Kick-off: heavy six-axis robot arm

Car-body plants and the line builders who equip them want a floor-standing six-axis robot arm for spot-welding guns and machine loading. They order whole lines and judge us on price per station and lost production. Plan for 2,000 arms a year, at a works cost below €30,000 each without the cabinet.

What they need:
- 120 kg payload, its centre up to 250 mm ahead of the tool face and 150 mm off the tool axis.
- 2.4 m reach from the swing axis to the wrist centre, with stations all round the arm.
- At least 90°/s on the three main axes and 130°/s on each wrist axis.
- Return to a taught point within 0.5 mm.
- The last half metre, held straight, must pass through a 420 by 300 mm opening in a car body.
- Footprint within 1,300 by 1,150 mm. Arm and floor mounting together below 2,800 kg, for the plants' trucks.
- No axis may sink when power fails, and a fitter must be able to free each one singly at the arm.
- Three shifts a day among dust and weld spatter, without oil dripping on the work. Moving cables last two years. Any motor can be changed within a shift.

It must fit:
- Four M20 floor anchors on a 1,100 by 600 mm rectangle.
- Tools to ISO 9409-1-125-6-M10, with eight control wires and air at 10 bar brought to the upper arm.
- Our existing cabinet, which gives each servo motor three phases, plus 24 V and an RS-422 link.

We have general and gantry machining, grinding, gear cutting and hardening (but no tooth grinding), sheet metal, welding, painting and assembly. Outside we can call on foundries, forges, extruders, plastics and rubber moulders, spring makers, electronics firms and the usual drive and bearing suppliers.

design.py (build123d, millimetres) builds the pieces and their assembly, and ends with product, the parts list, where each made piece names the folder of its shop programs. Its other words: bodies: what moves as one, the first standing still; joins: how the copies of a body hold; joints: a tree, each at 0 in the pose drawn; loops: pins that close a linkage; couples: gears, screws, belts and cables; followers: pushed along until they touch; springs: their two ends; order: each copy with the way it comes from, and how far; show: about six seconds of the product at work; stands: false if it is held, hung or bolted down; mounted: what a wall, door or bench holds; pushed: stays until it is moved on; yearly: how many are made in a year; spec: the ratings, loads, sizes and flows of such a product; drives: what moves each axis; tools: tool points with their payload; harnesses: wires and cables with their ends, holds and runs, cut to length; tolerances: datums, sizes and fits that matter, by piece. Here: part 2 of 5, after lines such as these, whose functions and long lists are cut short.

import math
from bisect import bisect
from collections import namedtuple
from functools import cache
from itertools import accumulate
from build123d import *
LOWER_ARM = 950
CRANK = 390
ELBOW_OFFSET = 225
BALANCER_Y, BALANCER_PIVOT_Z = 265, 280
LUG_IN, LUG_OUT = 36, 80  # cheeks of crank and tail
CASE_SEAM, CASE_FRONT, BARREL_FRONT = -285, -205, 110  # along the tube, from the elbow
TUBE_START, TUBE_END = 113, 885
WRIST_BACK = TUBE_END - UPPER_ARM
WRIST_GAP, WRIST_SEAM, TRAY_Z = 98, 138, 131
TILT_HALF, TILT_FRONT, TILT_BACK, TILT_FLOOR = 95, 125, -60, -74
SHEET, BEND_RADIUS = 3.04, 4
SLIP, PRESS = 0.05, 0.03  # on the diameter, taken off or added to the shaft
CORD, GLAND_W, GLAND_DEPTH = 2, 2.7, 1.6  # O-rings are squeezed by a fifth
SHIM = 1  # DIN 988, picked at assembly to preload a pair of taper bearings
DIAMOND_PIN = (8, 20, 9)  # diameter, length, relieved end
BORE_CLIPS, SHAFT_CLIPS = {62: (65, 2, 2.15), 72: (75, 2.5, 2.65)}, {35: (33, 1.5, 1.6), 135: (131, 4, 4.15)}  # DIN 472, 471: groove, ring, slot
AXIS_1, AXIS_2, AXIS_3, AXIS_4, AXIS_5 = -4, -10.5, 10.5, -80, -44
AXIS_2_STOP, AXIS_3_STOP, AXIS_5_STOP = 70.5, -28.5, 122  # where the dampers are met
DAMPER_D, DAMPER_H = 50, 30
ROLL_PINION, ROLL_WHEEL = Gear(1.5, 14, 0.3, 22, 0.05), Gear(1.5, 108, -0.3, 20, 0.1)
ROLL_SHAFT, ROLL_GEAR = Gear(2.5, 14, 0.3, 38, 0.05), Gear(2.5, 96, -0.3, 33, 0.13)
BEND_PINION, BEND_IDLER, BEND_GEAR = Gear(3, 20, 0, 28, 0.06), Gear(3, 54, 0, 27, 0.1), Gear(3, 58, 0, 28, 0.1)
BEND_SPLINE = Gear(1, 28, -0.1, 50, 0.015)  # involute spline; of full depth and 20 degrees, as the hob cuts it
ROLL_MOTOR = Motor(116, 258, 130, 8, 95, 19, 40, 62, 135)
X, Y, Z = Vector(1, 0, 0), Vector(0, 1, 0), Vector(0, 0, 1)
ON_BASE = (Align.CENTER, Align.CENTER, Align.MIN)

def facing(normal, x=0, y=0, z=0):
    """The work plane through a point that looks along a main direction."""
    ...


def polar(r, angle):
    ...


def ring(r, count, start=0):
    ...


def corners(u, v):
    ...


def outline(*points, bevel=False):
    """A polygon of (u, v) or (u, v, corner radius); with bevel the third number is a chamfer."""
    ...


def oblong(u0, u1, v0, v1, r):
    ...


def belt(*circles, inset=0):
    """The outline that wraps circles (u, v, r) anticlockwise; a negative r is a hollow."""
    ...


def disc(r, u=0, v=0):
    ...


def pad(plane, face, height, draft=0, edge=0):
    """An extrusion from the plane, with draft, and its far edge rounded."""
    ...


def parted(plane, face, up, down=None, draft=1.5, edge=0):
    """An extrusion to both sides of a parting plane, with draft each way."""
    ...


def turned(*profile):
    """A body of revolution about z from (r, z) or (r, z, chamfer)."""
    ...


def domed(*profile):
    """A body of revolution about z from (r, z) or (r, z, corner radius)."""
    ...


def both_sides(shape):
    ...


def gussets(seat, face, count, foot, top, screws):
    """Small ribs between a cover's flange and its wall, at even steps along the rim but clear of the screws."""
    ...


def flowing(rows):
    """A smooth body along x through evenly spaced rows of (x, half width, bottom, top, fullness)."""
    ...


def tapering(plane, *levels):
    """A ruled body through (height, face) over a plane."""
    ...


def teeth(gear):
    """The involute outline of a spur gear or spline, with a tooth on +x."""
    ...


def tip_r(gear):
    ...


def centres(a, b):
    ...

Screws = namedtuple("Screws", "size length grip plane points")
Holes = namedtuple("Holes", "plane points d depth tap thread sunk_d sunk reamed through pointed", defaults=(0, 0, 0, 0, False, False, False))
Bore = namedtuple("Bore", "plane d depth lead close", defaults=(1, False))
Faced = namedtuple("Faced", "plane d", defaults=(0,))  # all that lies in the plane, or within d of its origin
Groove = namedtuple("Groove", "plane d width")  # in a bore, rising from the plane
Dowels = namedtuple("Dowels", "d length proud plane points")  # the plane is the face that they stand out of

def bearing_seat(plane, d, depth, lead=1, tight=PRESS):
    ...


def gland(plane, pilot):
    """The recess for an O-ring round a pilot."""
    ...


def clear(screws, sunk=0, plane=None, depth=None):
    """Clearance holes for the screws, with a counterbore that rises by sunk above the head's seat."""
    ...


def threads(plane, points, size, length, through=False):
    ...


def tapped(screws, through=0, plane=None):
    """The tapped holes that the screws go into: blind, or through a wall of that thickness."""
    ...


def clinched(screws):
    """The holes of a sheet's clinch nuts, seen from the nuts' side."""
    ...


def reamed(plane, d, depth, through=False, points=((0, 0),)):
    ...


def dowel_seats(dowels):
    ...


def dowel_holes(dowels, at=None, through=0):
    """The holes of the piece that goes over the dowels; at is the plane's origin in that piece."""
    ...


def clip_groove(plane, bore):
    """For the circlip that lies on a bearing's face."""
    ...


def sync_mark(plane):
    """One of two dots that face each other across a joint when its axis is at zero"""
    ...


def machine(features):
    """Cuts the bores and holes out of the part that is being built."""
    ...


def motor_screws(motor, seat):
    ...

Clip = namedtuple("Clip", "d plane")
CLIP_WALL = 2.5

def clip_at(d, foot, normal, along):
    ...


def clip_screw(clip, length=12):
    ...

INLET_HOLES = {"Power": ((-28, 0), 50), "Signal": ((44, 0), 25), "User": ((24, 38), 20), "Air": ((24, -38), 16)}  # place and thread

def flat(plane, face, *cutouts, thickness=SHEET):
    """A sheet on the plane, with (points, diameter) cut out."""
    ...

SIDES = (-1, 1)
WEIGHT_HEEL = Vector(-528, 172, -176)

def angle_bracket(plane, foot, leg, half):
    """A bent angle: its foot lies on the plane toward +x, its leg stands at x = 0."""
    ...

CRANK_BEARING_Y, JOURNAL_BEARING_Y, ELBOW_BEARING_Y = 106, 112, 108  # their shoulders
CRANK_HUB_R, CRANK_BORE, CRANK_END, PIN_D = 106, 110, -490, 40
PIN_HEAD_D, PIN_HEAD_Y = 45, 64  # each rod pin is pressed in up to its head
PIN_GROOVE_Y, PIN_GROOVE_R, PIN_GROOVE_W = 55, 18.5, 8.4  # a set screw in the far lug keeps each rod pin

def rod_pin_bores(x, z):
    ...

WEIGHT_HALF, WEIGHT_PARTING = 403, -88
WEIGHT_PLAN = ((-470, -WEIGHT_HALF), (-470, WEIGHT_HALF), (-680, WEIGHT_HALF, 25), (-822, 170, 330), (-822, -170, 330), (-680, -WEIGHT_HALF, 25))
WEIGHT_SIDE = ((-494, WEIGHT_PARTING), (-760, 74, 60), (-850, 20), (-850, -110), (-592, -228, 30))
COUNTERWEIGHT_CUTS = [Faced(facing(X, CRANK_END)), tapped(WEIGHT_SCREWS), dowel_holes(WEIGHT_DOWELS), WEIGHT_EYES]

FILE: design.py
@cache
def counterweight_skin():
    with BuildPart() as weight:
        add(parted(facing(Z, z=WEIGHT_PARTING), outline(*WEIGHT_PLAN), 170, draft=2.5))
        add(parted(Plane.XZ, outline(*WEIGHT_SIDE), WEIGHT_HALF + 10, draft=0), mode=Mode.INTERSECT)
        add(parted(facing(Z, z=WEIGHT_PARTING), oblong(-640, -470, -182, 182, 12), 28, 30, 2, 6))
        add(pad(facing(-X, CRANK_END), outline((-176, -100), (176, -100), (176, -62), (78, 56, 6), (-78, 56, 6), (-176, -62)), 250))
        add(both_sides(pad(facing(-Z, WEIGHT_HEEL.X, WEIGHT_HEEL.Y, WEIGHT_PARTING), oblong(-45, 31, -31, 31, 8), WEIGHT_PARTING - WEIGHT_HEEL.Z, 2)))
        add(tapering(facing(Z, -684), (15, oblong(-8, 8, -240, 240, 3)), (54, oblong(-6, 6, -76, 76, 3))))  # cross rib
        split(bisect_by=facing(-X, CRANK_END))
    return weight.part


@cache
def counterweight_rooms():
    """A notch for the rod, and a recess that passes over the swing motor; the slot below keeps the walls castable"""
    with BuildPart() as room:
        add(parted(Plane.XZ, outline((-480, -22), (-680, 70), (-480, 70)), LUG_IN + 2, draft=0))
        add(parted(Plane.XZ, outline((-480, -108), (-562, -76, 20), (-630, -240), (-480, -240)), 84, draft=0))
        add(pad(facing(Z, z=-240), belt((-612, -320, 10), (-250, 0, -395), (-612, 320, 10), (-420, 0, 250)), 200))
    return room.part


def make_counterweight():
    with BuildPart() as weight:
        add(counterweight_skin())
        add(counterweight_rooms(), mode=Mode.SUBTRACT)
        machine(COUNTERWEIGHT_CUTS)
    return weight.part


ROD_HALF, EYE_BEARING_OD, EYE_BEARING_W = 32, 62, 28
EYE_RING_HALF = 11


def eye_seat(half, z, shoulder):
    """An eye bearing's outer ring lies between a shoulder and a circlip"""
    return [bearing_seat(facing(-Y, 0, -half, z), EYE_BEARING_OD, half + EYE_RING_HALF), Bore(facing(-Y, 0, EYE_RING_HALF, z), 56, shoulder, 0),
            clip_groove(facing(-Y, 0, -EYE_RING_HALF, z), EYE_BEARING_OD)]


PARALLEL_ROD_CUTS = [cut for z in (0, LOWER_ARM) for cut in (*eye_seat(ROD_HALF, z, 5), Bore(facing(Y, 0, ROD_HALF, z), EYE_BEARING_OD + 1, ROD_HALF - EYE_RING_HALF - 5))]


@cache
def parallel_rod_skin():
    profile = belt((0, 0, 50), (334, 120, -300), (334, LOWER_ARM - 120, -300), (0, LOWER_ARM, 50), (-334, LOWER_ARM - 120, -300), (-334, 120, -300))
    with BuildPart() as rod:
        add(parted(Plane.XZ, profile, ROD_HALF, draft=3, edge=7))
        add(both_sides(pad(facing(-Y, y=ROD_HALF), belt((0, 82, 19), (0, LOWER_ARM - 82, 19)), 16, 20, 5)), mode=Mode.SUBTRACT)
    return rod.part


def make_parallel_rod():
    with BuildPart() as rod:
        add(parallel_rod_skin())
        machine(PARALLEL_ROD_CUTS)
    return rod.part


PIN_R, PIN_GROOVE = (PIN_D + PRESS) / 2, (-PIN_GROOVE_Y - PIN_GROOVE_W / 2, -PIN_GROOVE_Y + PIN_GROOVE_W / 2)
ROD_PIN = ((0, -70), (PIN_R, -70, 1.5), (PIN_R, PIN_GROOVE[0]), (PIN_GROOVE_R, PIN_GROOVE[0]), (PIN_GROOVE_R, PIN_GROOVE[1]), (PIN_R, PIN_GROOVE[1]),
           (PIN_R, PIN_HEAD_Y), (PIN_HEAD_D / 2, PIN_HEAD_Y), (PIN_HEAD_D / 2, 70, 1), (0, 70))
ROD_SPACER = ((PIN_D / 2 + 0.1, 0), (23, 0), (30.5, 6), (30.5, 21.5, 0.5), (PIN_D / 2 + 0.1, 21.5, 0.5))


def make_rod_pin():
    return turned(*ROD_PIN)


def make_rod_spacer():
    return turned(*ROD_SPACER)


# ---------------------------------------------------------------- balancers, about their upper eye
BALANCER_R, BALANCER_WALL, BALANCER_TOP, BALANCER_END = 101.6, 6.35, -104, -632
BOTTOM_D, BOTTOM_Z, BOTTOM_T, CIRCLIP_D, CIRCLIP_T, CIRCLIP_SLOT = 192, -588, 25, 197, 4, 4.15
PULL_ROD_D, PULL_ROD_START, PULL_ROD_END, PISTON_T = 38.1, 50, 512, 16  # from the lower pivot
Spring = namedtuple("Spring", "outer wire coils free")
OUTER_SPRING, INNER_SPRING = Spring(180, 16, 8, 495), Spring(138, 12, 11, 495)  # ends ground, shot-peened
BALANCER_SPAN = Z.rotate(Axis.Y, AXIS_2) * LOWER_ARM - Z * BALANCER_PIVOT_Z
PISTON_Z = PULL_ROD_END + 15 - BALANCER_SPAN.length
SPRING_FITTED = PISTON_Z - BOTTOM_Z
EAR_HALF = 22
HONED_BORE, BAND_T, BAND_W = 190.8, 2.5, 9.7  # the piston runs on a guide band
BAND_R, BAND_Z = HONED_BORE / 2 - 0.15 - BAND_T, 3
JACK_HOLE = threads(facing(-Z, 35, -45, BALANCER_TOP), ((0, 0),), 12, 23, through=True)  # vent; a screw in it takes the springs' pull off the eyes
BALANCER_HEAD_CUTS = [Faced(facing(-Z, z=BALANCER_TOP)), *eye_seat(EAR_HALF, 0, EAR_HALF - EYE_RING_HALF), JACK_HOLE]
BALANCER_TUBE_CUTS = [Bore(facing(-Z, z=BALANCER_END), BOTTOM_D, BOTTOM_Z - BALANCER_END), Groove(facing(-Z, z=BOTTOM_Z - BOTTOM_T), CIRCLIP_D, CIRCLIP_SLOT)]
PISTON_SCREW = Screws(20, 60, PISTON_T + 15, facing(Z, z=PULL_ROD_END + PISTON_T + 15), ((0, 0),))
PULL_ROD_CUTS = [tapped(PISTON_SCREW), threads(facing(-Z, z=PULL_ROD_START), ((0, 0),), 24, 50)]
BALANCER_BOTTOM = ((25, -BOTTOM_T, 1), (BOTTOM_D / 2 - 0.05, -BOTTOM_T), (BOTTOM_D / 2 - 0.05, 0), (55, 0), (55, 15, 3), (25, 15, 1))
GUIDE_RING = ((PULL_ROD_D / 2 + 0.15, -BOTTOM_T - 3, 1), (24.6, -BOTTOM_T - 3), (25.5, -BOTTOM_T - 0.4), (25.5, -BOTTOM_T + 0.4), (25.04, -BOTTOM_T + 0.4),
              (25.04, 15), (31, 15), (31, 20), (PULL_ROD_D / 2 + 0.15, 20, 1))
PISTON = ((11, -15), (PULL_ROD_D / 2 + 0.05, -15), (PULL_ROD_D / 2 + 0.05, -22, 1), (55, -22, 3), (55, 0), (94, 0, 0.5), (94, BAND_Z),
          (BAND_R, BAND_Z), (BAND_R, PISTON_T - BAND_Z), (94, PISTON_T - BAND_Z), (94, PISTON_T, 1), (11, PISTON_T))


@cache
def balancer_head_skin():
    with BuildPart() as head:
        add(domed((0, BALANCER_TOP), (BALANCER_R, BALANCER_TOP), (BALANCER_R, -86, 8), (0, -78)))
        add(parted(Plane.XZ, belt((0, 0, 52), (-78, -80, 18), (78, -80, 18)), EAR_HALF, draft=3, edge=5))
    return head.part


def make_balancer_head():
    with BuildPart() as head:
        add(balancer_head_skin())
        machine(BALANCER_HEAD_CUTS)
    return head.part


def make_balancer_tube():
    with BuildPart() as tube:
        with BuildSketch(Plane.XY.offset(BALANCER_END)):
            Circle(BALANCER_R)
            Circle(HONED_BORE / 2, mode=Mode.SUBTRACT)
        extrude(amount=BALANCER_TOP - BALANCER_END)
        machine(BALANCER_TUBE_CUTS)
    return tube.part


def make_balancer_bottom():
    return turned(*BALANCER_BOTTOM)


def make_guide_ring():
    return turned(*GUIDE_RING)


def make_piston():
    return turned(*PISTON)


def make_pull_rod():
    with BuildPart() as rod:
        with Locations((0, 0, PULL_ROD_START)):
            Cylinder(PULL_ROD_D / 2, PULL_ROD_END - PULL_ROD_START, align=ON_BASE)
        machine(PULL_ROD_CUTS)
    return rod.part


def sleeve(bore, outer, length):
    return turned((bore / 2, 0), (outer / 2, 0), (outer / 2, length), (bore / 2, length))


def make_outer_spring():
    return sleeve(OUTER_SPRING.outer - 2 * OUTER_SPRING.wire, OUTER_SPRING.outer, SPRING_FITTED)


def make_inner_spring():
    return sleeve(INNER_SPRING.outer - 2 * INNER_SPRING.wire, INNER_SPRING.outer, SPRING_FITTED)


# ---------------------------------------------------------------- elbow housing, about the tube's axis above the elbow
def from_behind(x, u=0, v=0):
    """A plane across the tube that looks backward; u runs to the near side."""
    return facing(-X, x, -u, v)


IDLER_ANGLE, PINION_ANGLE = 20, -46
ROLL_IDLER_AT = polar(centres(ROLL_SHAFT, ROLL_GEAR), IDLER_ANGLE)
ROLL_MOTOR_AT = tuple(a + b for a, b in zip(ROLL_IDLER_AT, polar(centres(ROLL_PINION, ROLL_WHEEL), PINION_ANGLE)))
GEAR_CASE = ((0, 0, 146), (*ROLL_MOTOR_AT, 84), (*ROLL_IDLER_AT, 106))
CASE_FLOOR, COVER_BACK, CAP_BACK = -229, -317, -445
FRONT_BEARING_X, REAR_BEARING_X = 50, -130  # their shoulders
TUBE_SEAL = (190, 210, 10)  # pressed in before the tube goes in; its lip runs on the spindle's flange
RELIEF_D, RELIEF_X = 196, 78  # from the seal back to the front cup the bore stands 3 clear of that flange
# Stop of axis 4: a pin in the roll gear drags a loose ring round, until the ring's tab meets a lug in the housing at 305 degrees
STOP_TAB_ANGLE, STOP_LUG_ANGLE, STOP_DRIVER_R = 40, 20, 82
ROLL_MOTOR_SEAT = facing(X, CASE_FRONT, -ROLL_MOTOR_AT[0], ROLL_MOTOR_AT[1])
TAIL = ((0, -ELBOW_OFFSET, 66), (50, -100, 40), (-250, -120, 22), (-305, -142, -26), (-CRANK, -ELBOW_OFFSET, 52), (-195, -372, -172))


def around(face, count, start=0.0):
    """Points at even steps along a face's rim."""
    rim = face.outer_wire()
    return tuple((round(p.X), round(p.Y)) for p in (rim.position_at((start + k) / count) for k in range(count)))


GEAR_COVER_SCREWS = Screws(6, 25, 12, from_behind(CASE_SEAM - 12), around(belt(*GEAR_CASE, inset=9), 18, 0.3))
GEAR_COVER_DOWELS = Dowels(8, 20, 6, from_behind(CASE_SEAM), around(belt(*GEAR_CASE, inset=9), 2, 0.8 / 9))
CAP_SCREWS = Screws(6, 20, 10, from_behind(COVER_BACK - 10), ((-80, 68), (80, 68), (-80, -92), (80, -92)))
TAIL_CLIPS = [clip_at(20, (-88, 8, -140), -Z, X), clip_at(20, (-245, 8, -150), -Z, X)]
ROLL_CLIP = clip_at(10, (-238, -ROLL_MOTOR_AT[0], -105), -Z, X)
CAP_CLIP = clip_at(14, (COVER_BACK - 24, 0, 9.5), -Z, X)
CAP_BRACKET = (Plane((COVER_BACK, 0, CAP_CLIP.plane.origin.Z), x_dir=Z, z_dir=-X), 66, 36, 28)
CAP_BRACKET_SCREWS = Screws(6, 12, SHEET, from_behind(COVER_BACK - SHEET, 0, 64), ((-16, 0), (16, 0)))
TAIL_PIN_LOCK = threads(facing(-Z, -CRANK, PIN_GROOVE_Y, -ELBOW_OFFSET - 52), ((0, 0),), 8, 33, through=True)
TAIL_PLUG = threads(Plane((-CRANK, -PIN_GROOVE_Y, -ELBOW_OFFSET), x_dir=Y, z_dir=Z.rotate(Axis.Y, -50)).offset(54), ((0, 0),), 10, 12)
VALVE_PAD = threads(facing(Y, -60, 134), corners(40, 25), 8, 14)  # for the user's valves
ROLL_SEAT_CUTS = [Faced(ROLL_MOTOR_SEAT), gland(ROLL_MOTOR_SEAT, ROLL_MOTOR.spigot)]
ELBOW_HOUSING_CUTS = [
    Faced(from_behind(CASE_SEAM)), bearing_seat(from_behind(REAR_BEARING_X - 31), 165, 31, 0),
    Bore(from_behind(CASE_FLOOR, *ROLL_MOTOR_AT), ROLL_MOTOR.spigot, CASE_FRONT - CASE_FLOOR + 3, 0),
    bearing_seat(from_behind(CASE_FLOOR, *ROLL_IDLER_AT), 33, 17, tight=0.015), dowel_seats(GEAR_COVER_DOWELS), tapped(GEAR_COVER_SCREWS),
    Faced(facing(X, BARREL_FRONT)), Bore(facing(X, BARREL_FRONT), *TUBE_SEAL[1:]), VALVE_PAD, sync_mark(facing(Y, BARREL_FRONT - 5, 117)),
    Bore(facing(X, BARREL_FRONT - TUBE_SEAL[2]), RELIEF_D, BARREL_FRONT - TUBE_SEAL[2] - RELIEF_X, 0), bearing_seat(facing(X, RELIEF_X), 190, RELIEF_X - FRONT_BEARING_X),
    *(Bore(facing(Y * side, 0, side * LUG_OUT, -ELBOW_OFFSET), 60, 18) for side in SIDES),
    *(threads(facing(Y * side, 0, side * (LUG_OUT - 18), -ELBOW_OFFSET), ((0, 0),), 36, LUG_OUT - 18 - LUG_IN, through=True) for side in SIDES),
    *rod_pin_bores(-CRANK, -ELBOW_OFFSET),
    *ROLL_SEAT_CUTS, tapped(motor_screws(ROLL_MOTOR, ROLL_MOTOR_SEAT)), *(tapped(clip_screw(clip)) for clip in (*TAIL_CLIPS, ROLL_CLIP)), TAIL_PIN_LOCK, TAIL_PLUG]


@cache
def elbow_housing_skin():
    barrel = outline((0, 126), (-66, 123, 25), (-120, 66, 25), (-120, -66, 25), (-66, -123, 25), (0, -126), (66, -123, 25), (120, -66, 25), (120, 66, 25), (66, 123, 25))
    with BuildPart() as housing:
        # Eight-sided barrel that runs out round at both ends
        add(pad(facing(X, CASE_FRONT - 10), barrel, BARREL_FRONT - CASE_FRONT + 10))
        add(Plane.YZ * turned((0, -220), (117, -220), (117, -190), (146, -130), (146, 72), (117, 100), (117, BARREL_FRONT), (0, BARREL_FRONT)), mode=Mode.INTERSECT)
        add(pad(from_behind(CASE_SEAM), belt(*GEAR_CASE), CASE_FRONT - CASE_SEAM - 3, 1.5, 12).mirror(from_behind(CASE_SEAM)))
        add(parted(Plane.XZ, oblong(-168, 88, 120, 127.5, 3), 2, draft=15))  # the mould's seam
        add(pad(ROLL_MOTOR_SEAT.offset(-18), oblong(-60, 60, -60, 60, 20), 18))
        add(pad(ROLL_MOTOR_SEAT.offset(-30), oblong(-85, 0, -62, 62, 8), 25, edge=2))
        add(pad(TAIL_PLUG.plane.offset(-10), oblong(-12, 24, -11, 11, 8), 10, 5))
        add(pad(ROLL_CLIP.plane.offset(-12), oblong(-10, 10, -10, 25, 4), 12))
        add(pad(VALVE_PAD.plane.offset(-18), oblong(-54, 54, -39, 39, 12), 18, 5, 3))
        add(parted(Plane.XZ, belt(*TAIL), LUG_OUT, edge=6))
    return housing.part


@cache
def elbow_housing_rooms():
    with BuildPart() as room:
        add(parted(Plane.XZ, outline((-460, -310), (120, -310), (120, -128), (-200, -128), (-200, -150), (-460, -150)), LUG_IN, draft=0))
        add(pad(TAIL_CLIPS[0].plane.offset(-20), oblong(-14, 14, -50, 50, 4), 20), mode=Mode.SUBTRACT)
        add(pad(from_behind(CASE_SEAM - 5), belt(*GEAR_CASE, inset=18), CASE_FLOOR - CASE_SEAM + 5, 1.5, 3).mirror(from_behind(CASE_SEAM - 5)))
        add(Plane.YZ * turned((0, -240), (106, -240), (106, -213), (90, -190), (90, REAR_BEARING_X - 31), (77, REAR_BEARING_X - 31), (77, -121), (104, -104),
                              (104, 18), (89, 36), (89, 58), (0, 58)))
        lug = Plane.XZ.rotated((-STOP_LUG_ANGLE / 2, 0, 0)) * outline((CASE_FLOOR, 91), (-188, 91), (-188, 110), (CASE_FLOOR, 110))
        revolve(lug, Axis.X, STOP_LUG_ANGLE, mode=Mode.SUBTRACT)
    return room.part


def make_elbow_housing():
    with BuildPart() as housing:
        add(elbow_housing_skin())
        add(elbow_housing_rooms(), mode=Mode.SUBTRACT)
        machine(ELBOW_HOUSING_CUTS)
    return housing.part


# The stub shaft's z is its distance from the middle of the arm. M36 x 2 into the lug, M60 x 2 under the lock nut
STUB_NUT_Y, STUB_EYE_Y = ELBOW_BEARING_Y + 24.25, BALANCER_Y - EYE_BEARING_W / 2
STUB_END = BALANCER_Y + EYE_BEARING_W / 2 - 0.5
STUB_SHAFT = ((0, 38), (18, 38, 1.5), (18, 57), (16.5, 57), (16.5, 62), (29.995, 62, 1), (29.995, 131), (28.5, 131), (28.5, 134), (30, 134), (30, 146, 1.5), (27, 146),
              (27, STUB_EYE_Y - 24), (23, STUB_EYE_Y - 12), (23, STUB_EYE_Y), (19.99, STUB_EYE_Y), (19.99, STUB_END, 1), (0, STUB_END))
EYE_CAP_SCREW = Screws(12, 30, 6.5, facing(Z, z=STUB_END + 6.5), ((0, 0),))
STUB_FLATS = (46, 175, 205)  # across, from, to
STUB_SHAFT_CUTS = [tapped(EYE_CAP_SCREW)]
EYE_CAP = ((6.75, 0), (23, 0), (23, 9), (36, 9), (36, 16, 3), (10.5, 16, 0.5), (10.5, 6), (6.75, 6))


def make_stub_shaft():
    across, start, end = STUB_FLATS
    with BuildPart() as shaft:
        add(turned(*STUB_SHAFT))
        with Locations((0, 0, start)), PolarLocations(across / 2 + 10, 2):
            Box(20, 60, end - start, align=ON_BASE, mode=Mode.SUBTRACT)
        machine(STUB_SHAFT_CUTS)
    return shaft.part


def make_eye_cap():
    return turned(*EYE_CAP)


IDLER_BEARING_X = -307
PINION_SEAT = facing(X, CASE_SEAM - 8, -ROLL_MOTOR_AT[0], ROLL_MOTOR_AT[1])  # outer bearing of the roll pinion
GEAR_OIL_PLUGS = threads(from_behind(COVER_BACK), ((190, 70), (175, -62)), 10, 24, through=True)
GEAR_COVER_CUTS = [Faced(facing(X, CASE_SEAM)), bearing_seat(facing(X, CASE_SEAM - 8, -ROLL_IDLER_AT[0], ROLL_IDLER_AT[1]), 47, 14, tight=0.015),
                   Bore(facing(X, IDLER_BEARING_X, -ROLL_IDLER_AT[0], ROLL_IDLER_AT[1]), 40, 2, 0), Bore(facing(X, CASE_SEAM - 8), 90, 24),
                   bearing_seat(PINION_SEAT, 22, 16), dowel_holes(GEAR_COVER_DOWELS),
                   Faced(from_behind(COVER_BACK)), clear(GEAR_COVER_SCREWS, 20), tapped(CAP_SCREWS), tapped(CAP_BRACKET_SCREWS), GEAR_OIL_PLUGS]


@cache
def gear_cover_skin():
    with BuildPart() as cover:
        add(pad(from_behind(CASE_SEAM), belt(*GEAR_CASE), 13, 2))
        add(pad(from_behind(CASE_SEAM - 13), belt(*GEAR_CASE, inset=11), CASE_SEAM - COVER_BACK - 13, 18))
        add(gussets(from_behind(CASE_SEAM), belt(*GEAR_CASE), 54, 12, 24, GEAR_COVER_SCREWS))
    return cover.part


def gear_cover_rooms():
    return pad(from_behind(CASE_SEAM), belt(*GEAR_CASE, inset=18), 8, 5, 3)


def make_gear_cover():
    with BuildPart() as cover:
        add(gear_cover_skin())
        add(gear_cover_rooms(), mode=Mode.SUBTRACT)
        machine(GEAR_COVER_CUTS)
    return cover.part


CAP_LEVELS = ((0, 118, 58, -12), (70, 106, 52, -21), (COVER_BACK - CAP_BACK, 68, 36, -48))  # height; half width, half side and middle of the octagon
CAP_WALL = 6
OUTLETS_AT = {"User": (-36, -68), "Air": (-36, -28)}  # signals, power and air for the tool
REAR_CAP_CUTS = [Faced(facing(X, COVER_BACK)), clear(CAP_SCREWS, plane=facing(X, COVER_BACK)),
                 *(Holes(from_behind(CAP_BACK), (at,), INLET_HOLES[kind][1] + 0.5, CAP_WALL, through=True) for kind, at in OUTLETS_AT.items())]


def octagon(half, side, r):
    return outline(*((*p, r) for p in ((half, -side), (half, side), (side, half), (-side, half), (-half, side), (-half, -side), (-side, -half), (side, -half))))


def cap_flutes(height, wall):
    """The grooves in which the cap's screws sit."""
    return [pad(from_behind(COVER_BACK - height), belt((u, v, 8), (1.5 * u, 1.5 * v + 6, 16), inset=-wall), 130, -2) for u, v in CAP_SCREWS.points]


@cache
def rear_cap_skin():
    with BuildPart() as cap:
        add(tapering(from_behind(COVER_BACK), *((h, Pos(0, v) * octagon(half, side, 24)) for h, half, side, v in CAP_LEVELS)))
        add(cap_flutes(CAP_SCREWS.grip, 0), mode=Mode.SUBTRACT)
    return cap.part


@cache
def rear_cap_rooms():
    seat = from_behind(COVER_BACK)
    with BuildPart() as room:
        add(tapering(seat, *((min(h, COVER_BACK - CAP_BACK - CAP_WALL), Pos(0, v) * octagon(half - CAP_WALL - 1, side - 3, 18)) for h, half, side, v in CAP_LEVELS)))
        add(cap_flutes(0, CAP_WALL), mode=Mode.SUBTRACT)
        # Notches for the harness below and for the roll motor's leads
        add(pad(seat, oblong(-28, 28, -150, -90, 10), 119, 3))
        add(pad(seat, oblong(100, 150, -56, -10, 10), 50, 3))
    return room.part


def make_rear_cap():
    with BuildPart() as cap:
        add(rear_cap_skin())
        add(rear_cap_rooms(), mode=Mode.SUBTRACT)
        machine(REAR_CAP_CUTS)
    return cap.part


CAP_BRACKET_CUTS = [clear(CAP_BRACKET_SCREWS), clinched(clip_screw(CAP_CLIP))]


def make_cap_bracket():
    with BuildPart() as bracket:
        add(angle_bracket(*CAP_BRACKET))
        machine(CAP_BRACKET_CUTS)
    return bracket.part


def tooth_gaps(gear):
    return Face(Wire.make_circle(tip_r(gear) + 2), [teeth(gear)])


# Roll gears: z runs backward along the tube, and the teeth start at z = 0
def geared(blank, gear, cuts=()):
    with BuildPart() as wheel:
        add(turned(*blank))
        machine(cuts)
        extrude(tooth_gaps(gear), amount=gear.width, dir=Z, mode=Mode.SUBTRACT, clean=False)
    return wheel.part


SPINDLE_BACK, SPINDLE_BORE = REAR_BEARING_X - 29 - SHIM, 72
ROLL_GEAR_X, ROLL_SHAFT_X, ROLL_WHEEL_X, ROLL_PINION_X = -233, -231, -269, -268
ROLL_HUB = ROLL_GEAR_X - SPINDLE_BACK
ROLL_GEAR_SCREWS = Screws(10, 110, 21 - ROLL_HUB, facing(Z, z=21), ring(48, 8, 22.5))
ROLL_HUB_D, STOP_RING_T, STOP_RING_ROOM = 135, 15.88, 16.5
HUB_GROOVE_R, HUB_GROOVE_END = SHAFT_CLIPS[ROLL_HUB_D][0] / 2, -STOP_RING_ROOM - SHAFT_CLIPS[ROLL_HUB_D][2]
STOP_DRIVER = Dowels(12, 36, 14, facing(-Z), ((-STOP_DRIVER_R, 0),))
ROLL_GEAR_BLANK = ((30, ROLL_HUB - 5, 1), ((SPINDLE_BORE - SLIP) / 2, ROLL_HUB - 5, 1), ((SPINDLE_BORE - SLIP) / 2, ROLL_HUB), (ROLL_HUB_D / 2, ROLL_HUB, 1),
                   (ROLL_HUB_D / 2, HUB_GROOVE_END), (HUB_GROOVE_R, HUB_GROOVE_END), (HUB_GROOVE_R, -STOP_RING_ROOM), (ROLL_HUB_D / 2, -STOP_RING_ROOM), (ROLL_HUB_D / 2, 0),
                   (tip_r(ROLL_GEAR), 0), (tip_r(ROLL_GEAR), ROLL_GEAR.width), (35, ROLL_GEAR.width, 1), (35, 13), (30, 13))
ROLL_GEAR_CUTS = [clear(ROLL_GEAR_SCREWS, 12), Holes(STOP_DRIVER.plane, STOP_DRIVER.points, STOP_DRIVER.d, STOP_DRIVER.length - STOP_DRIVER.proud, pointed=True)]
SEAL_SLEEVE = ((30, 0), (35 + PRESS, 0, 1), (35 + PRESS, 68, 1.5), (30, 68, 2))
KEY_W, KEY_H, KEY_DEPTH = 8, 7, 4  # DIN 6885 for shafts of 22 to 30
ROLL_SHAFT_BLANK = ((0, -18), (12.495, -18, 1), (12.495, 0), (tip_r(ROLL_SHAFT), 0), (tip_r(ROLL_SHAFT), 38), (13.025, 38), (13.025, 62, 0.5),
                    (10.005, 62), (10.005, 76, 1), (0, 76))
ROLL_KEY = (13, 50, 18)  # shaft radius, middle, length
ROLL_WHEEL_BLANK = ((13, 0, 1), (tip_r(ROLL_WHEEL), 0), (tip_r(ROLL_WHEEL), ROLL_WHEEL.width), (13, ROLL_WHEEL.width, 1))
ROLL_PINION_BLANK = ((0, -21), (9.494, -21), (9.494, -56, 0.5), (16, -56, 1), (16, -16, 2), (8.8, -16), (8.8, 0), (tip_r(ROLL_PINION), 0),
                     (tip_r(ROLL_PINION), ROLL_PINION.width), (7.995, ROLL_PINION.width), (7.995, 40, 1), (0, 40))
PINION_PIN_Z = -38
ROLL_PINION_CUTS = [reamed(facing(X, 16, 0, PINION_PIN_Z), 5, 32, through=True)]


def key_seat(r, middle, length):
    """The floor of a key's seat, on the +x side of its shaft."""
    return Plane((r - KEY_DEPTH, 0, middle), x_dir=Z, z_dir=X)


def parallel_key(length):
    with BuildPart() as key:
        with BuildSketch():
            SlotOverall(length, KEY_W)
        extrude(amount=KEY_H)
    return key.part


def make_roll_gear():
    return geared(ROLL_GEAR_BLANK, ROLL_GEAR, ROLL_GEAR_CUTS)


def make_stop_ring():
    with BuildPart() as stop:
        add(sleeve(ROLL_HUB_D + 0.5, 150, STOP_RING_T))
        tab = Plane.XZ.rotated((0, 0, -STOP_TAB_ANGLE / 2)) * outline((72, 0), (103, 0), (103, STOP_RING_T), (72, STOP_RING_T))
        revolve(tab, Axis.Z, STOP_TAB_ANGLE)
    return stop.part


def make_seal_sleeve():
    return turned(*SEAL_SLEEVE)


def make_intermediate_shaft():
    with BuildPart() as shaft:
        add(geared(ROLL_SHAFT_BLANK, ROLL_SHAFT))
        add(key_seat(*ROLL_KEY) * parallel_key(ROLL_KEY[2]), mode=Mode.SUBTRACT)
    return shaft.part


ROLL_KEYWAY = ROLL_KEY[0] + 3.3


def make_intermediate_wheel():
    with BuildPart() as wheel:
        add(geared(ROLL_WHEEL_BLANK, ROLL_WHEEL))
        Box(ROLL_KEYWAY, KEY_W, ROLL_WHEEL.width, align=(Align.MIN, Align.CENTER, Align.MIN), mode=Mode.SUBTRACT)
    return wheel.part


def make_roll_pinion():
    return geared(ROLL_PINION_BLANK, ROLL_PINION, ROLL_PINION_CUTS)


# ---------------------------------------------------------------- tube; its spindle is bolted into the collar
TUBE_PILOT, TUBE_JOINT, SPINDLE_FLANGE_X = 188, 130, 97
# The joint's screws stand in the oil, between two O-rings: one in a groove of the pilot, one round a lip at the bore
PILOT_R, PILOT_GROOVE_D, PILOT_GROOVE = TUBE_PILOT / 2 - SLIP, 185, (121, 123.65)
LIP_D, LIP_END = 105, TUBE_JOINT + 3
SPINDLE = ((SPINDLE_BORE / 2 + GLAND_W, SPINDLE_BACK), (60.02, SPINDLE_BACK, 1), (60.02, -122), (61, -122), (64, -112), (64, 34), (68, 46), (70.02, 46, 1),
           (70.02, FRONT_BEARING_X + 32), (75, FRONT_BEARING_X + 32, 1), (75, SPINDLE_FLANGE_X, 1.5), (TUBE_SEAL[0] / 2, SPINDLE_FLANGE_X, 2),
           (TUBE_SEAL[0] / 2, TUBE_START - 2), (PILOT_R, TUBE_START - 1), (PILOT_R, PILOT_GROOVE[0]), (PILOT_GROOVE_D / 2, PILOT_GROOVE[0]),
           (PILOT_GROOVE_D / 2, PILOT_GROOVE[1]), (PILOT_R, PILOT_GROOVE[1]), (PILOT_R, TUBE_JOINT, 1), (LIP_D / 2 - 0.1, TUBE_JOINT), (LIP_D / 2 - 0.1, LIP_END, 0.5),
           (46, LIP_END, 2), (46, -15), (SPINDLE_BORE / 2, -25),
           (SPINDLE_BORE / 2, SPINDLE_BACK + GLAND_DEPTH), (SPINDLE_BORE / 2 + GLAND_W, SPINDLE_BACK + GLAND_DEPTH))
TUBE_SCREWS = Screws(10, 55, TUBE_JOINT - SPINDLE_FLANGE_X, facing(-Z, z=SPINDLE_FLANGE_X), ring(85, 12, 15))  # on the spindle
SPINDLE_CUTS = [clear(TUBE_SCREWS, plane=facing(Z, z=TUBE_JOINT)), tapped(ROLL_GEAR_SCREWS, plane=facing(-Z, z=SPINDLE_BACK))]
TUBE_ROWS = ((160, 94, -94, 94, 2), (335, 99, -99, 97, 2.1), (510, 101, -101, 97, 2.2), (685, 99, -99, 96, 2.5), (862, 91, -90, 90, 3.6))
TUBE_TOP, TUBE_FLANGE_X, BEND_BOX_D = 100, 858, 152
WRIST_SCREWS = Screws(16, 55, TUBE_END - TUBE_FLANGE_X, from_behind(TUBE_FLANGE_X), corners(68, 68))
WRIST_DOWEL = Dowels(10, 24, 10, facing(X, TUBE_END), ((40, 78),))
TUBE_HATCH = facing(Z, 352, 0, TUBE_TOP)
TUBE_HATCH_SCREWS = Screws(5, 12, SHEET, TUBE_HATCH.offset(SHEET), corners(70, 29))
HATCH_PLUG_AT, HATCH_PLUG_D = (-22, 0), 16
TUBE_SLOT = facing(Z, 508, 0, TUBE_TOP)  # the way out for the user's lines, between two threads for their clamp

TUBE_CLIP = clip_at(14, (310, -4, -30), Z, X)
# The wrist's three plug pairs are joined outside the tube, and then pushed into a holder on a post under the hatch
PLUG_D, PLUG_PITCH, PLUG_H, PLUG_POST = 21, 25, 20, facing(Z, 392, -10, 20)
PLUG_HOLDER_SCREW = Screws(6, 12, CLIP_WALL, PLUG_POST.offset(CLIP_WALL), ((0, PLUG_PITCH),))
TUBE_CUTS = [Faced(from_behind(TUBE_START)), Bore(from_behind(TUBE_START), TUBE_PILOT, TUBE_JOINT - TUBE_START), tapped(TUBE_SCREWS, plane=from_behind(TUBE_JOINT)),
             gland(from_behind(TUBE_JOINT), LIP_D), Bore(from_behind(TUBE_JOINT), LIP_D, LIP_END + 1 - TUBE_JOINT, 0), tapped(PLUG_HOLDER_SCREW),
             Faced(facing(X, TUBE_END)), Bore(facing(X, TUBE_END), BEND_BOX_D, 20), clear(WRIST_SCREWS, plane=facing(X, TUBE_END)),
             tapped(TUBE_HATCH_SCREWS), threads(TUBE_SLOT, ((-56, 0), (56, 0)), 5, 9), tapped(clip_screw(TUBE_CLIP)), dowel_seats(WRIST_DOWEL),
             sync_mark(facing(-Z, TUBE_START + 6, 0, -100))]


def make_spindle():
    with BuildPart() as spindle:
        add(turned(*SPINDLE))
        machine(SPINDLE_CUTS)
    return spindle.part


def wrist_flange():
    return outline((93, 0), (90, 92, 32), (-90, 92, 32), (-93, 0), (-90, -92, 32), (90, -92, 32))


@cache
def tube_skin():
    with BuildPart() as tube:
        add(flowing(TUBE_ROWS))
        # Scallops for the wrist's screws
        scallop = tapering(Plane.YZ, (715, oblong(76, 150, 76, 150, 14)), (775, oblong(54, 150, 54, 150, 14)), (870, oblong(54, 150, 54, 150, 14)))
        add([scallop.rotate(Axis.X, a) for a in (0, 90, 180, 270)], mode=Mode.SUBTRACT)
        add(Plane.YZ * domed((0, TUBE_START), (100, TUBE_START), (100, 166, 6), (88, 178), (0, 178)))
        add(pad(facing(X, TUBE_FLANGE_X), wrist_flange(), TUBE_END - TUBE_FLANGE_X))
        add(pad(facing(Z, z=70), oblong(172, TUBE_FLANGE_X + 6, -48, 48, 14), TUBE_TOP - 70, 8, 3))
        # Facets that blend the flat top into the neck, and the mould's seam
        add(tapering(Plane.XY, *((z, outline((180, -end), (232, -ridge), (310, -end), (310, end), (232, ridge), (180, end))) for z, end, ridge in ((50, 60, 80), (98, 40, 46)))))
        seam = [(x, half + 1.5) for x, half, *rest in TUBE_ROWS]
        add(parted(Plane.XY, outline(*((x, -y) for x, y in seam), *seam[::-1]), 1.5, draft=15))
    return tube.part


@cache
def tube_rooms():
    with BuildPart() as room:
        add(Plane.YZ * domed((0, TUBE_START - 5), (48, TUBE_START - 5), (48, 160), (80, 190, 20), (85, 400, 200), (84, 660, 200), (71, 750, 100), (71, TUBE_END + 5), (0, TUBE_END + 5)))
        add(pad(TUBE_HATCH.offset(-40), oblong(-60, 60, -25, 25, 14), 41))
        add(pad(TUBE_SLOT.offset(-40), oblong(-46, 46, -15, 15, 12), 41))
        add(pad(TUBE_CLIP.plane.offset(-60), oblong(-12, 12, -14, 30, 8), 60), mode=Mode.SUBTRACT)
        add(pad(PLUG_POST.offset(-110), Pos(0, PLUG_PITCH) * oblong(-12, 12, -12, 12, 6), 110, 1.5), mode=Mode.SUBTRACT)
    return room.part


def make_tube():
    with BuildPart() as tube:
        add(tube_skin())
        add(tube_rooms(), mode=Mode.SUBTRACT)
        machine(TUBE_CUTS)
    return tube.part


def make_tube_hatch():
    return flat(TUBE_HATCH, oblong(-80, 80, -39, 39, 6), (TUBE_HATCH_SCREWS.points, 5.5), ([HATCH_PLUG_AT], HATCH_PLUG_D))


# ---------------------------------------------------------------- wrist, about its centre; z is axis 5
BEND_IDLER_X = -centres(BEND_GEAR, BEND_IDLER)
BEND_PINION_ANGLE = 164  # seen from the idler, which so stands off the line from gear to pinion
BEND_PINION_AT = tuple(a + b for a, b in zip((BEND_IDLER_X, 0), polar(centres(BEND_IDLER, BEND_PINION), BEND_PINION_ANGLE)))
BEND_GEAR_Z, TRUNNION_D, TRUNNION_END, TILT_BEARING_Z = 135, 85, 90, 110
FORK_ROWS = ((-392, 91, -90, 90, 4.5), (-312, 99, -111, 103, 5), (-232, 104, -127, 116, 5), (-152, 104, -133, 120, 5), (-72, 98, -132, 120, 5))
TRAY = ((0, 0, 115), (-180, 0, 106), (-296, 42, 40), (-296, -42, 40), (-180, 0, 106))
GEAR_ROOM = ((0, 0, 94), (BEND_IDLER_X, 0, 88), *((BEND_PINION_AT[0], -side * BEND_PINION_AT[1], 37) for side in SIDES), (BEND_IDLER_X, 0, 88))
CABLE_COVER, CABLE_COVER_H = ((0, 0, 108), (-236, 0, 58)), 52
SIDE_COVER_SCREWS = Screws(6, 20, 9, facing(Z, z=WRIST_SEAM + 9), (
    *(polar(105, a) for a in (-90, -45, 0, 45, 90)), *((x, side * y) for side in SIDES for x, y in ((-108, 99), (-232, 85), (-318, 60)))))
CABLE_COVER_SCREWS = Screws(5, 16, 8, facing(-Z, z=-WRIST_SEAM - 8), ((101, 0), (-287, 0), (0, 101), (0, -101), (-150, 71), (-150, -71)))
BEND_BOX_SCREWS = Screws(8, 30, 18, from_behind(WRIST_BACK - 10), corners(62, 24))
WRIST_EYES = threads(facing(Z, -378, 0, 101), ((0, -32), (0, 32)), 8, 15)
WRIST_CABLE_Z, WRIST_CABLE_X = -62, -245
# The idler pin's foot is eccentric. Turned clockwise with a pin spanner it moves the idler in between gear and pinion, and 10 degrees
# take 0.07 of backlash from both meshes. They are set to 0.03 at the tightest tooth, and the screw locks the pin while the spanner holds it
IDLER_FOOT, IDLER_THROW, IDLER_FOOT_ANGLE = (58, 18), 4, -3  # diameter and depth; offset, and its direction
IDLER_FOOT_AT = polar(IDLER_THROW, IDLER_FOOT_ANGLE)
IDLER_SCREW = Screws(12, 55, 39, facing(Z, z=17), (IDLER_FOOT_AT,))
IDLER_SEAT = Bore(facing(Z, BEND_IDLER_X + IDLER_FOOT_AT[0], IDLER_FOOT_AT[1], TRAY_Z), *IDLER_FOOT)
PINION_BEARING_Z, PINION_BEARING_W = TRAY_Z - 5.5, 23.8  # its upper face
PINION_SHOULDER = facing(Z, *BEND_PINION_AT, PINION_BEARING_Z - PINION_BEARING_W)
BEND_BOX_DOWEL = Dowels(*DIAMOND_PIN, from_behind(WRIST_BACK + 8), ((0, 66),))
# A plug on each side of the gear tray; with axis 4 at zero one is on top for filling, the other below for draining
TRAY_OIL_X, TRAY_OIL_Z = -188, 119
TRAY_OIL_PLUGS = [threads(facing(Y * side, TRAY_OIL_X, side * 105.5, TRAY_OIL_Z), ((0, 0),), 12, 14)._replace(depth=30, pointed=True) for side in SIDES]
TRAY_OIL_WAYS = Holes(facing(Z, TRAY_OIL_X, 0, TRAY_Z), ((0, -78), (0, 78)), 8, TRAY_Z - TRAY_OIL_Z, pointed=True)
# Stops of axis 5: a nose in the back of the jaw has a damper on each flank, and a pad on each side of the tilt housing meets it
TILT_PAD, NOSE_HALF = (105, 96), 28
NOSE_FLANKS = [Plane(Rot(0, 0, side * AXIS_5_STOP) * facing(Y * -side, TILT_PAD[0], side * (TILT_PAD[1] + DAMPER_H)).location) for side in SIDES]
NOSE_DAMPER_SEATS = [threads(flank, ((0, 0),), 10, 17) for flank in NOSE_FLANKS]
# The leads of axis 6 cross axis 5 as a loose coil round the trunnion's collar, from a clip on the fork to one on the trunnion
COIL_R, COIL_WRAP, TRUNNION_FACE, COIL_SPACER = 72, 660, 140, (6.4, 12, 25)
FORK_CLIPS = {"fork": clip_at(10, (-170, 24, -WRIST_SEAM), -Z, (*polar(1, 22), 0)), "coil": clip_at(10, (-COIL_R, 0, -WRIST_SEAM), -Z, -Y)}
TRUNNION_CLIP = Clip(10, Plane(Rot(0, 0, 180 - COIL_WRAP) * Pos(32, 0, TRUNNION_FACE + COIL_SPACER[2]) * Rot(0, 0, 60) * Pos(0, -15)))
TRUNNION_CLIP_SCREW = clip_screw(TRUNNION_CLIP, 40)._replace(grip=CLIP_WALL + COIL_SPACER[2])
WRIST_FORK_CUTS = [
    *(Faced(facing(Z * side, z=side * WRIST_SEAM)) for side in SIDES),
    bearing_seat(facing(Z, z=TRAY_Z), 120, TRAY_Z - TILT_BEARING_Z), bearing_seat(facing(-Z, z=-WRIST_SEAM), 120, WRIST_SEAM - TILT_BEARING_Z),
    *(Bore(facing(Z * side, z=side * TILT_BEARING_Z), 112, 4, 0) for side in SIDES),  # room for the cage
    *(Bore(facing(Z * side, z=side * (TILT_BEARING_Z - 4)), 105, TILT_BEARING_Z - 4 - WRIST_GAP, 0.5) for side in SIDES),
    IDLER_SEAT, tapped(IDLER_SCREW, 23, facing(Z, BEND_IDLER_X, 0, TRAY_Z - IDLER_FOOT[1])),
    bearing_seat(facing(Z, *BEND_PINION_AT, TRAY_Z), 62, TRAY_Z - PINION_SHOULDER.origin.Z), clip_groove(PINION_SHOULDER.offset(PINION_BEARING_W), 62),
    Bore(PINION_SHOULDER, 52, 8, 0.5), Bore(PINION_SHOULDER.offset(-8), 40, 6, 0), *TRAY_OIL_PLUGS, TRAY_OIL_WAYS, sync_mark(facing(X, 114.4, 0, -104)),
    dowel_seats(BEND_BOX_DOWEL), dowel_holes(WRIST_DOWEL, (WRIST_BACK, 0, 0)),
    tapped(SIDE_COVER_SCREWS), tapped(CABLE_COVER_SCREWS), *(tapped(clip_screw(clip)) for clip in FORK_CLIPS.values()), WRIST_EYES, *NOSE_DAMPER_SEATS,
    Faced(from_behind(WRIST_BACK)), Bore(from_behind(WRIST_BACK), BEND_BOX_D, 8), tapped(BEND_BOX_SCREWS),
    tapped(WRIST_SCREWS, plane=from_behind(WRIST_BACK))]


@cache
def wrist_fork_skin():
    with BuildPart() as fork:
        add(flowing(FORK_ROWS))
        add(pad(facing(X, WRIST_BACK), wrist_flange(), 30))
        add(pad(facing(Z, z=30), outline((-392, -86), (-312, -95.5), (-200, -101), (-200, 101), (-312, 95.5), (-392, 86)), 54, 1.5, 5))  # square shoulders under the tray
        add(pad(facing(-Z, z=WRIST_SEAM), belt(*TRAY), WRIST_SEAM - WRIST_GAP + 6, 3, 16))
        add(pad(facing(-Z, z=-WRIST_GAP + 6), belt((0, 0, 115), (-240, 0, 66)), WRIST_SEAM - WRIST_GAP + 6, 3, 5))
        add(pad(WRIST_EYES.plane.offset(-14), oblong(-17, 30, -50, 50, 12), 14, 5))
    return fork.part


@cache
def wrist_fork_rooms():
    """The jaw; behind and beside it the gearbox's room, the gear tray and the way of the last cable"""
    with BuildPart() as room:
        add(parted(Plane.XZ, oblong(-212, 220, -WRIST_GAP, WRIST_GAP, 66), 140, draft=0))
        tip, root = (NOSE_FLANKS[1].from_local_coords((u, 0)) for u in (-DAMPER_D / 2, DAMPER_D / 2 + 8))
        nose = ((tip.X, tip.Y), (root.X, root.Y, 6), (root.X, 72, 5), (-220, 88))
        add(parted(Plane.XY, outline(*nose, *((x, -y, *r) for x, y, *r in nose[::-1])), NOSE_HALF, draft=0), mode=Mode.SUBTRACT)
        add(tapering(Plane.YZ, (-378, oblong(-74, 74, -77, 74, 50)), (-312, oblong(-84, 84, -96, 90, 45)), (-228, oblong(-88, 88, -110, 90, 45))))
        add(pad(from_behind(-370), disc(57), 50))
        add(pad(from_behind(-370), oblong(-14, 14, WRIST_CABLE_Z - 12, -30, 11), 50))
        add(pad(facing(-Z, WRIST_CABLE_X - 8, 0, -95), oblong(-8, 22, -14, 14, 12), 50))
        add(pad(facing(-Z, z=WRIST_SEAM + 4), belt(*GEAR_ROOM), WRIST_SEAM + 4 - TRAY_Z, 2))
    return room.part


def make_wrist_fork():
    with BuildPart() as fork:
        add(wrist_fork_skin())
        add(wrist_fork_rooms(), mode=Mode.SUBTRACT)
        machine(WRIST_FORK_CUTS)
    return fork.part


SIDE_COVER_H, SIDE_COVER_ROOM = 35, 27
SIDE_COVER_CUTS = [Faced(facing(-Z, z=WRIST_SEAM)), clear(SIDE_COVER_SCREWS, SIDE_COVER_H - 9)._replace(sunk_d=13),
                   Bore(facing(-Z, BEND_IDLER_X, 0, WRIST_SEAM + SIDE_COVER_ROOM), 94, 3.5, 0)]  # over the idler's hub
CABLE_COVER_CUTS = [Faced(facing(Z, z=-WRIST_SEAM)), clear(CABLE_COVER_SCREWS, plane=facing(Z, z=-WRIST_SEAM))]


@cache
def side_cover_skin():
    seat = facing(Z, z=WRIST_SEAM)
    with BuildPart() as cover:
        add(pad(seat.offset(10), belt(*TRAY, inset=13), SIDE_COVER_H - 10, 5, 5))
        split(bisect_by=Plane((-275, 0, WRIST_SEAM + SIDE_COVER_H), z_dir=(-Z).rotate(Axis.Y, -5.5)))
        add(pad(seat, belt(*TRAY), 10, 2))
        add([rib for rib in gussets(seat, belt(*TRAY), 28, 9, 25, SIDE_COVER_SCREWS) if rib.center().X > -285])
        add(pad(seat.offset(SIDE_COVER_H - 1), disc(80), 2.5, 30))
    return cover.part


def side_cover_rooms():
    return pad(facing(Z, z=WRIST_SEAM), belt(*TRAY, inset=19), SIDE_COVER_ROOM, 2, 2)


def make_side_cover():
    with BuildPart() as cover:
        add(side_cover_skin())
        add(side_cover_rooms(), mode=Mode.SUBTRACT)
        machine(SIDE_COVER_CUTS)
    return cover.part


@cache
def cable_cover_skin():
    seat = facing(-Z, z=-WRIST_SEAM)
    with BuildPart() as cover:
        add(pad(seat, belt(*CABLE_COVER), 8, 2))
        add(pad(seat.offset(8), belt(*CABLE_COVER, inset=14), CABLE_COVER_H - 8, 2, 10))
    return cover.part


def cable_cover_rooms():
    return pad(facing(-Z, z=-WRIST_SEAM), belt(*CABLE_COVER, inset=19), CABLE_COVER_H - 5, 2, 6)


def make_cable_cover():
    with BuildPart() as cover:
        add(cable_cover_skin())
        add(cable_cover_rooms(), mode=Mode.SUBTRACT)
        machine(CABLE_COVER_CUTS)
    return cover.part


# Bend gears and trunnions
TRUNNION_R, TRUNNION_SHOULDER = (TRUNNION_D + PRESS) / 2, TILT_BEARING_Z + 23 + SHIM
GEAR_CAP = (80, 8)  # an end cap over the screws keeps the oil out of their holes
BEND_GEAR_BLANK = ((0, TRUNNION_END - BEND_GEAR_Z), (TRUNNION_R, TRUNNION_END - BEND_GEAR_Z, 1), (TRUNNION_R, -2), (48, -2), (48, 0), (tip_r(BEND_GEAR), 0),
                   (tip_r(BEND_GEAR), BEND_GEAR.width), (GEAR_CAP[0] / 2, BEND_GEAR.width, 1), (GEAR_CAP[0] / 2, BEND_GEAR.width - GEAR_CAP[1]), (0, BEND_GEAR.width - GEAR_CAP[1]))
BEND_GEAR_SCREWS = Screws(12, 70, BEND_GEAR_Z + 5 - TRUNNION_END, facing(Z, z=5), ring(29, 6))
BEND_GEAR_DOWELS = Dowels(10, 30, 14, facing(Z, z=TRUNNION_END), ring(32, 2, 90))
BEND_GEAR_CUTS = [clear(BEND_GEAR_SCREWS, 15), dowel_holes(BEND_GEAR_DOWELS, (0, 0, TRUNNION_END - BEND_GEAR_Z))]
# The idler's bearing lies between a shoulder and a circlip, in the wheel and on the pin
IDLER_TOP, WHEEL_GROOVE, PIN_CLIP_GROOVE = BEND_IDLER.width, BORE_CLIPS[72], SHAFT_CLIPS[35]
BEND_IDLER_BLANK = ((32, -2.5), (44, -2.5), (44, 0), (tip_r(BEND_IDLER), 0), (tip_r(BEND_IDLER), IDLER_TOP), (44, IDLER_TOP), (44, 32.5), (35.99, 32.5, 0.5),
                    (35.99, IDLER_TOP + WHEEL_GROOVE[2]), (WHEEL_GROOVE[0] / 2, IDLER_TOP + WHEEL_GROOVE[2]), (WHEEL_GROOVE[0] / 2, IDLER_TOP), (35.99, IDLER_TOP),
                    (35.99, 0), (32, 0))
SPLINE_Z, PINION_COLLAR = -143, PINION_BEARING_Z - BEND_GEAR_Z
BEND_PINION_BLANK = ((0, SPLINE_Z), (tip_r(BEND_SPLINE), SPLINE_Z, 1), (tip_r(BEND_SPLINE), SPLINE_Z + BEND_SPLINE.width), (12.6, SPLINE_Z + BEND_SPLINE.width),
                     (12.6, -78), (14.9, -78), (14.9, -47), (15.007, -45), (15.007, PINION_COLLAR), (19, PINION_COLLAR), (19, 0), (tip_r(BEND_PINION), 0),
                     (tip_r(BEND_PINION), BEND_PINION.width), (0, BEND_PINION.width))
IDLER_FOOT_R, IDLER_SOLE = (IDLER_FOOT[0] - 0.03) / 2, -4 - IDLER_FOOT[1]
IDLER_PIN = ((0, IDLER_SOLE), (IDLER_FOOT_R + IDLER_THROW + 1, IDLER_SOLE), (IDLER_FOOT_R + IDLER_THROW + 1, -4), (23, -4),
             (23, 0), (17.505, 0), (17.505, IDLER_TOP), (PIN_CLIP_GROOVE[0] / 2, IDLER_TOP), (PIN_CLIP_GROOVE[0] / 2, IDLER_TOP + PIN_CLIP_GROOVE[2]),
             (17.505, IDLER_TOP + PIN_CLIP_GROOVE[2]), (17.505, 32, 0.5), (0, 32))
IDLER_PIN_CUTS = [clear(IDLER_SCREW, 15), Holes(facing(Z, z=32), ((-4, -12), (-4, 12)), 3, 4)]
COLLAR_END = WRIST_SEAM + CABLE_COVER_H - 8
COLLAR_GAP = Plane(Rot(0, 0, 180 - COIL_WRAP - 18) * Pos(34, 0, TRUNNION_CLIP.plane.origin.Z - 3))  # for the clip: the collar is milled away beyond this
TRUNNION = ((19, TRUNNION_END, 2), (TRUNNION_R, TRUNNION_END, 1), (TRUNNION_R, TRUNNION_SHOULDER), (48, TRUNNION_SHOULDER), (48, TRUNNION_FACE, 1),
            (44, TRUNNION_FACE), (44, COLLAR_END, 1), (40.5, COLLAR_END, 1), (40.5, TRUNNION_FACE), (19, TRUNNION_FACE, 4))
TRUNNION_SCREWS = Screws(8, 50, 38, facing(Z, z=TRUNNION_END + 38), ring(32, 6, 30))
TRUNNION_CUTS = [clear(TRUNNION_SCREWS, 12), tapped(TRUNNION_CLIP_SCREW)]


def make_bend_gear():
    return geared(BEND_GEAR_BLANK, BEND_GEAR, BEND_GEAR_CUTS)


def make_bend_idler():
    return geared(BEND_IDLER_BLANK, BEND_IDLER)


def make_bend_pinion():
    with BuildPart() as pinion:
        add(geared(BEND_PINION_BLANK, BEND_PINION))
        extrude(Pos(0, 0, SPLINE_Z) * tooth_gaps(BEND_SPLINE), amount=BEND_SPLINE.width, dir=Z, mode=Mode.SUBTRACT, clean=False)
    return pinion.part


def make_idler_pin():
    with BuildPart() as pin:
        add(turned(*IDLER_PIN))
        waste = turned((IDLER_FOOT_R - 1, 0), (IDLER_FOOT_R + 3 * IDLER_THROW, 0), (IDLER_FOOT_R + 3 * IDLER_THROW, IDLER_FOOT[1] + 1), (IDLER_FOOT_R, IDLER_FOOT[1] + 1), (IDLER_FOOT_R, 1))
        add(Pos(*IDLER_FOOT_AT, IDLER_SOLE) * waste, mode=Mode.SUBTRACT)
        machine(IDLER_PIN_CUTS)
    return pin.part


def make_trunnion():
    with BuildPart() as trunnion:
        add(turned(*TRUNNION))
        with Locations(COLLAR_GAP):
            Box(20, 80, 30, align=(Align.MIN, Align.CENTER, Align.MIN), mode=Mode.SUBTRACT)
        machine(TRUNNION_CUTS)
    return trunnion.part


TILT_ROWS = ((TILT_BACK, 68, -90, 84, 4.5), (-8, 72, -90, 86, 4), (44, 80, -90, 88, 2.8), (96, 90, -90, 90, 2))
TURN_PILOT, MOTOR_COVER_H = 140, 57
TURN_REDUCER_SCREWS = Screws(8, 30, 16, facing(X, TILT_FRONT + 16), ring(82, 8, 22.5))
MOTOR_COVER_SCREWS = Screws(6, 20, 10, from_behind(TILT_BACK - 10), corners(57, 36))
TILT_HOUSING_CUTS = [*(Faced(facing(Z * side, z=side * TILT_HALF)) for side in SIDES),
                     *(Bore(facing(Z * side, z=side * TILT_HALF), TRUNNION_D + PRESS + SLIP, TILT_HALF - TRUNNION_END) for side in SIDES),
                     tapped(BEND_GEAR_SCREWS, plane=facing(Z, z=TRUNNION_END)), tapped(TRUNNION_SCREWS, 16, facing(-Z, z=-TRUNNION_END)),
                     Faced(facing(X, TILT_FRONT)), Bore(facing(X, TILT_FRONT), TURN_PILOT, 16), tapped(TURN_REDUCER_SCREWS),
                     Faced(from_behind(TILT_BACK)), tapped(MOTOR_COVER_SCREWS), dowel_seats(BEND_GEAR_DOWELS), sync_mark(facing(-Z, TILT_FRONT - 7, 0, -94))]
MOTOR_COVER_CUTS = [Faced(facing(X, TILT_BACK)), clear(MOTOR_COVER_SCREWS, MOTOR_COVER_H - MOTOR_COVER_SCREWS.grip)]
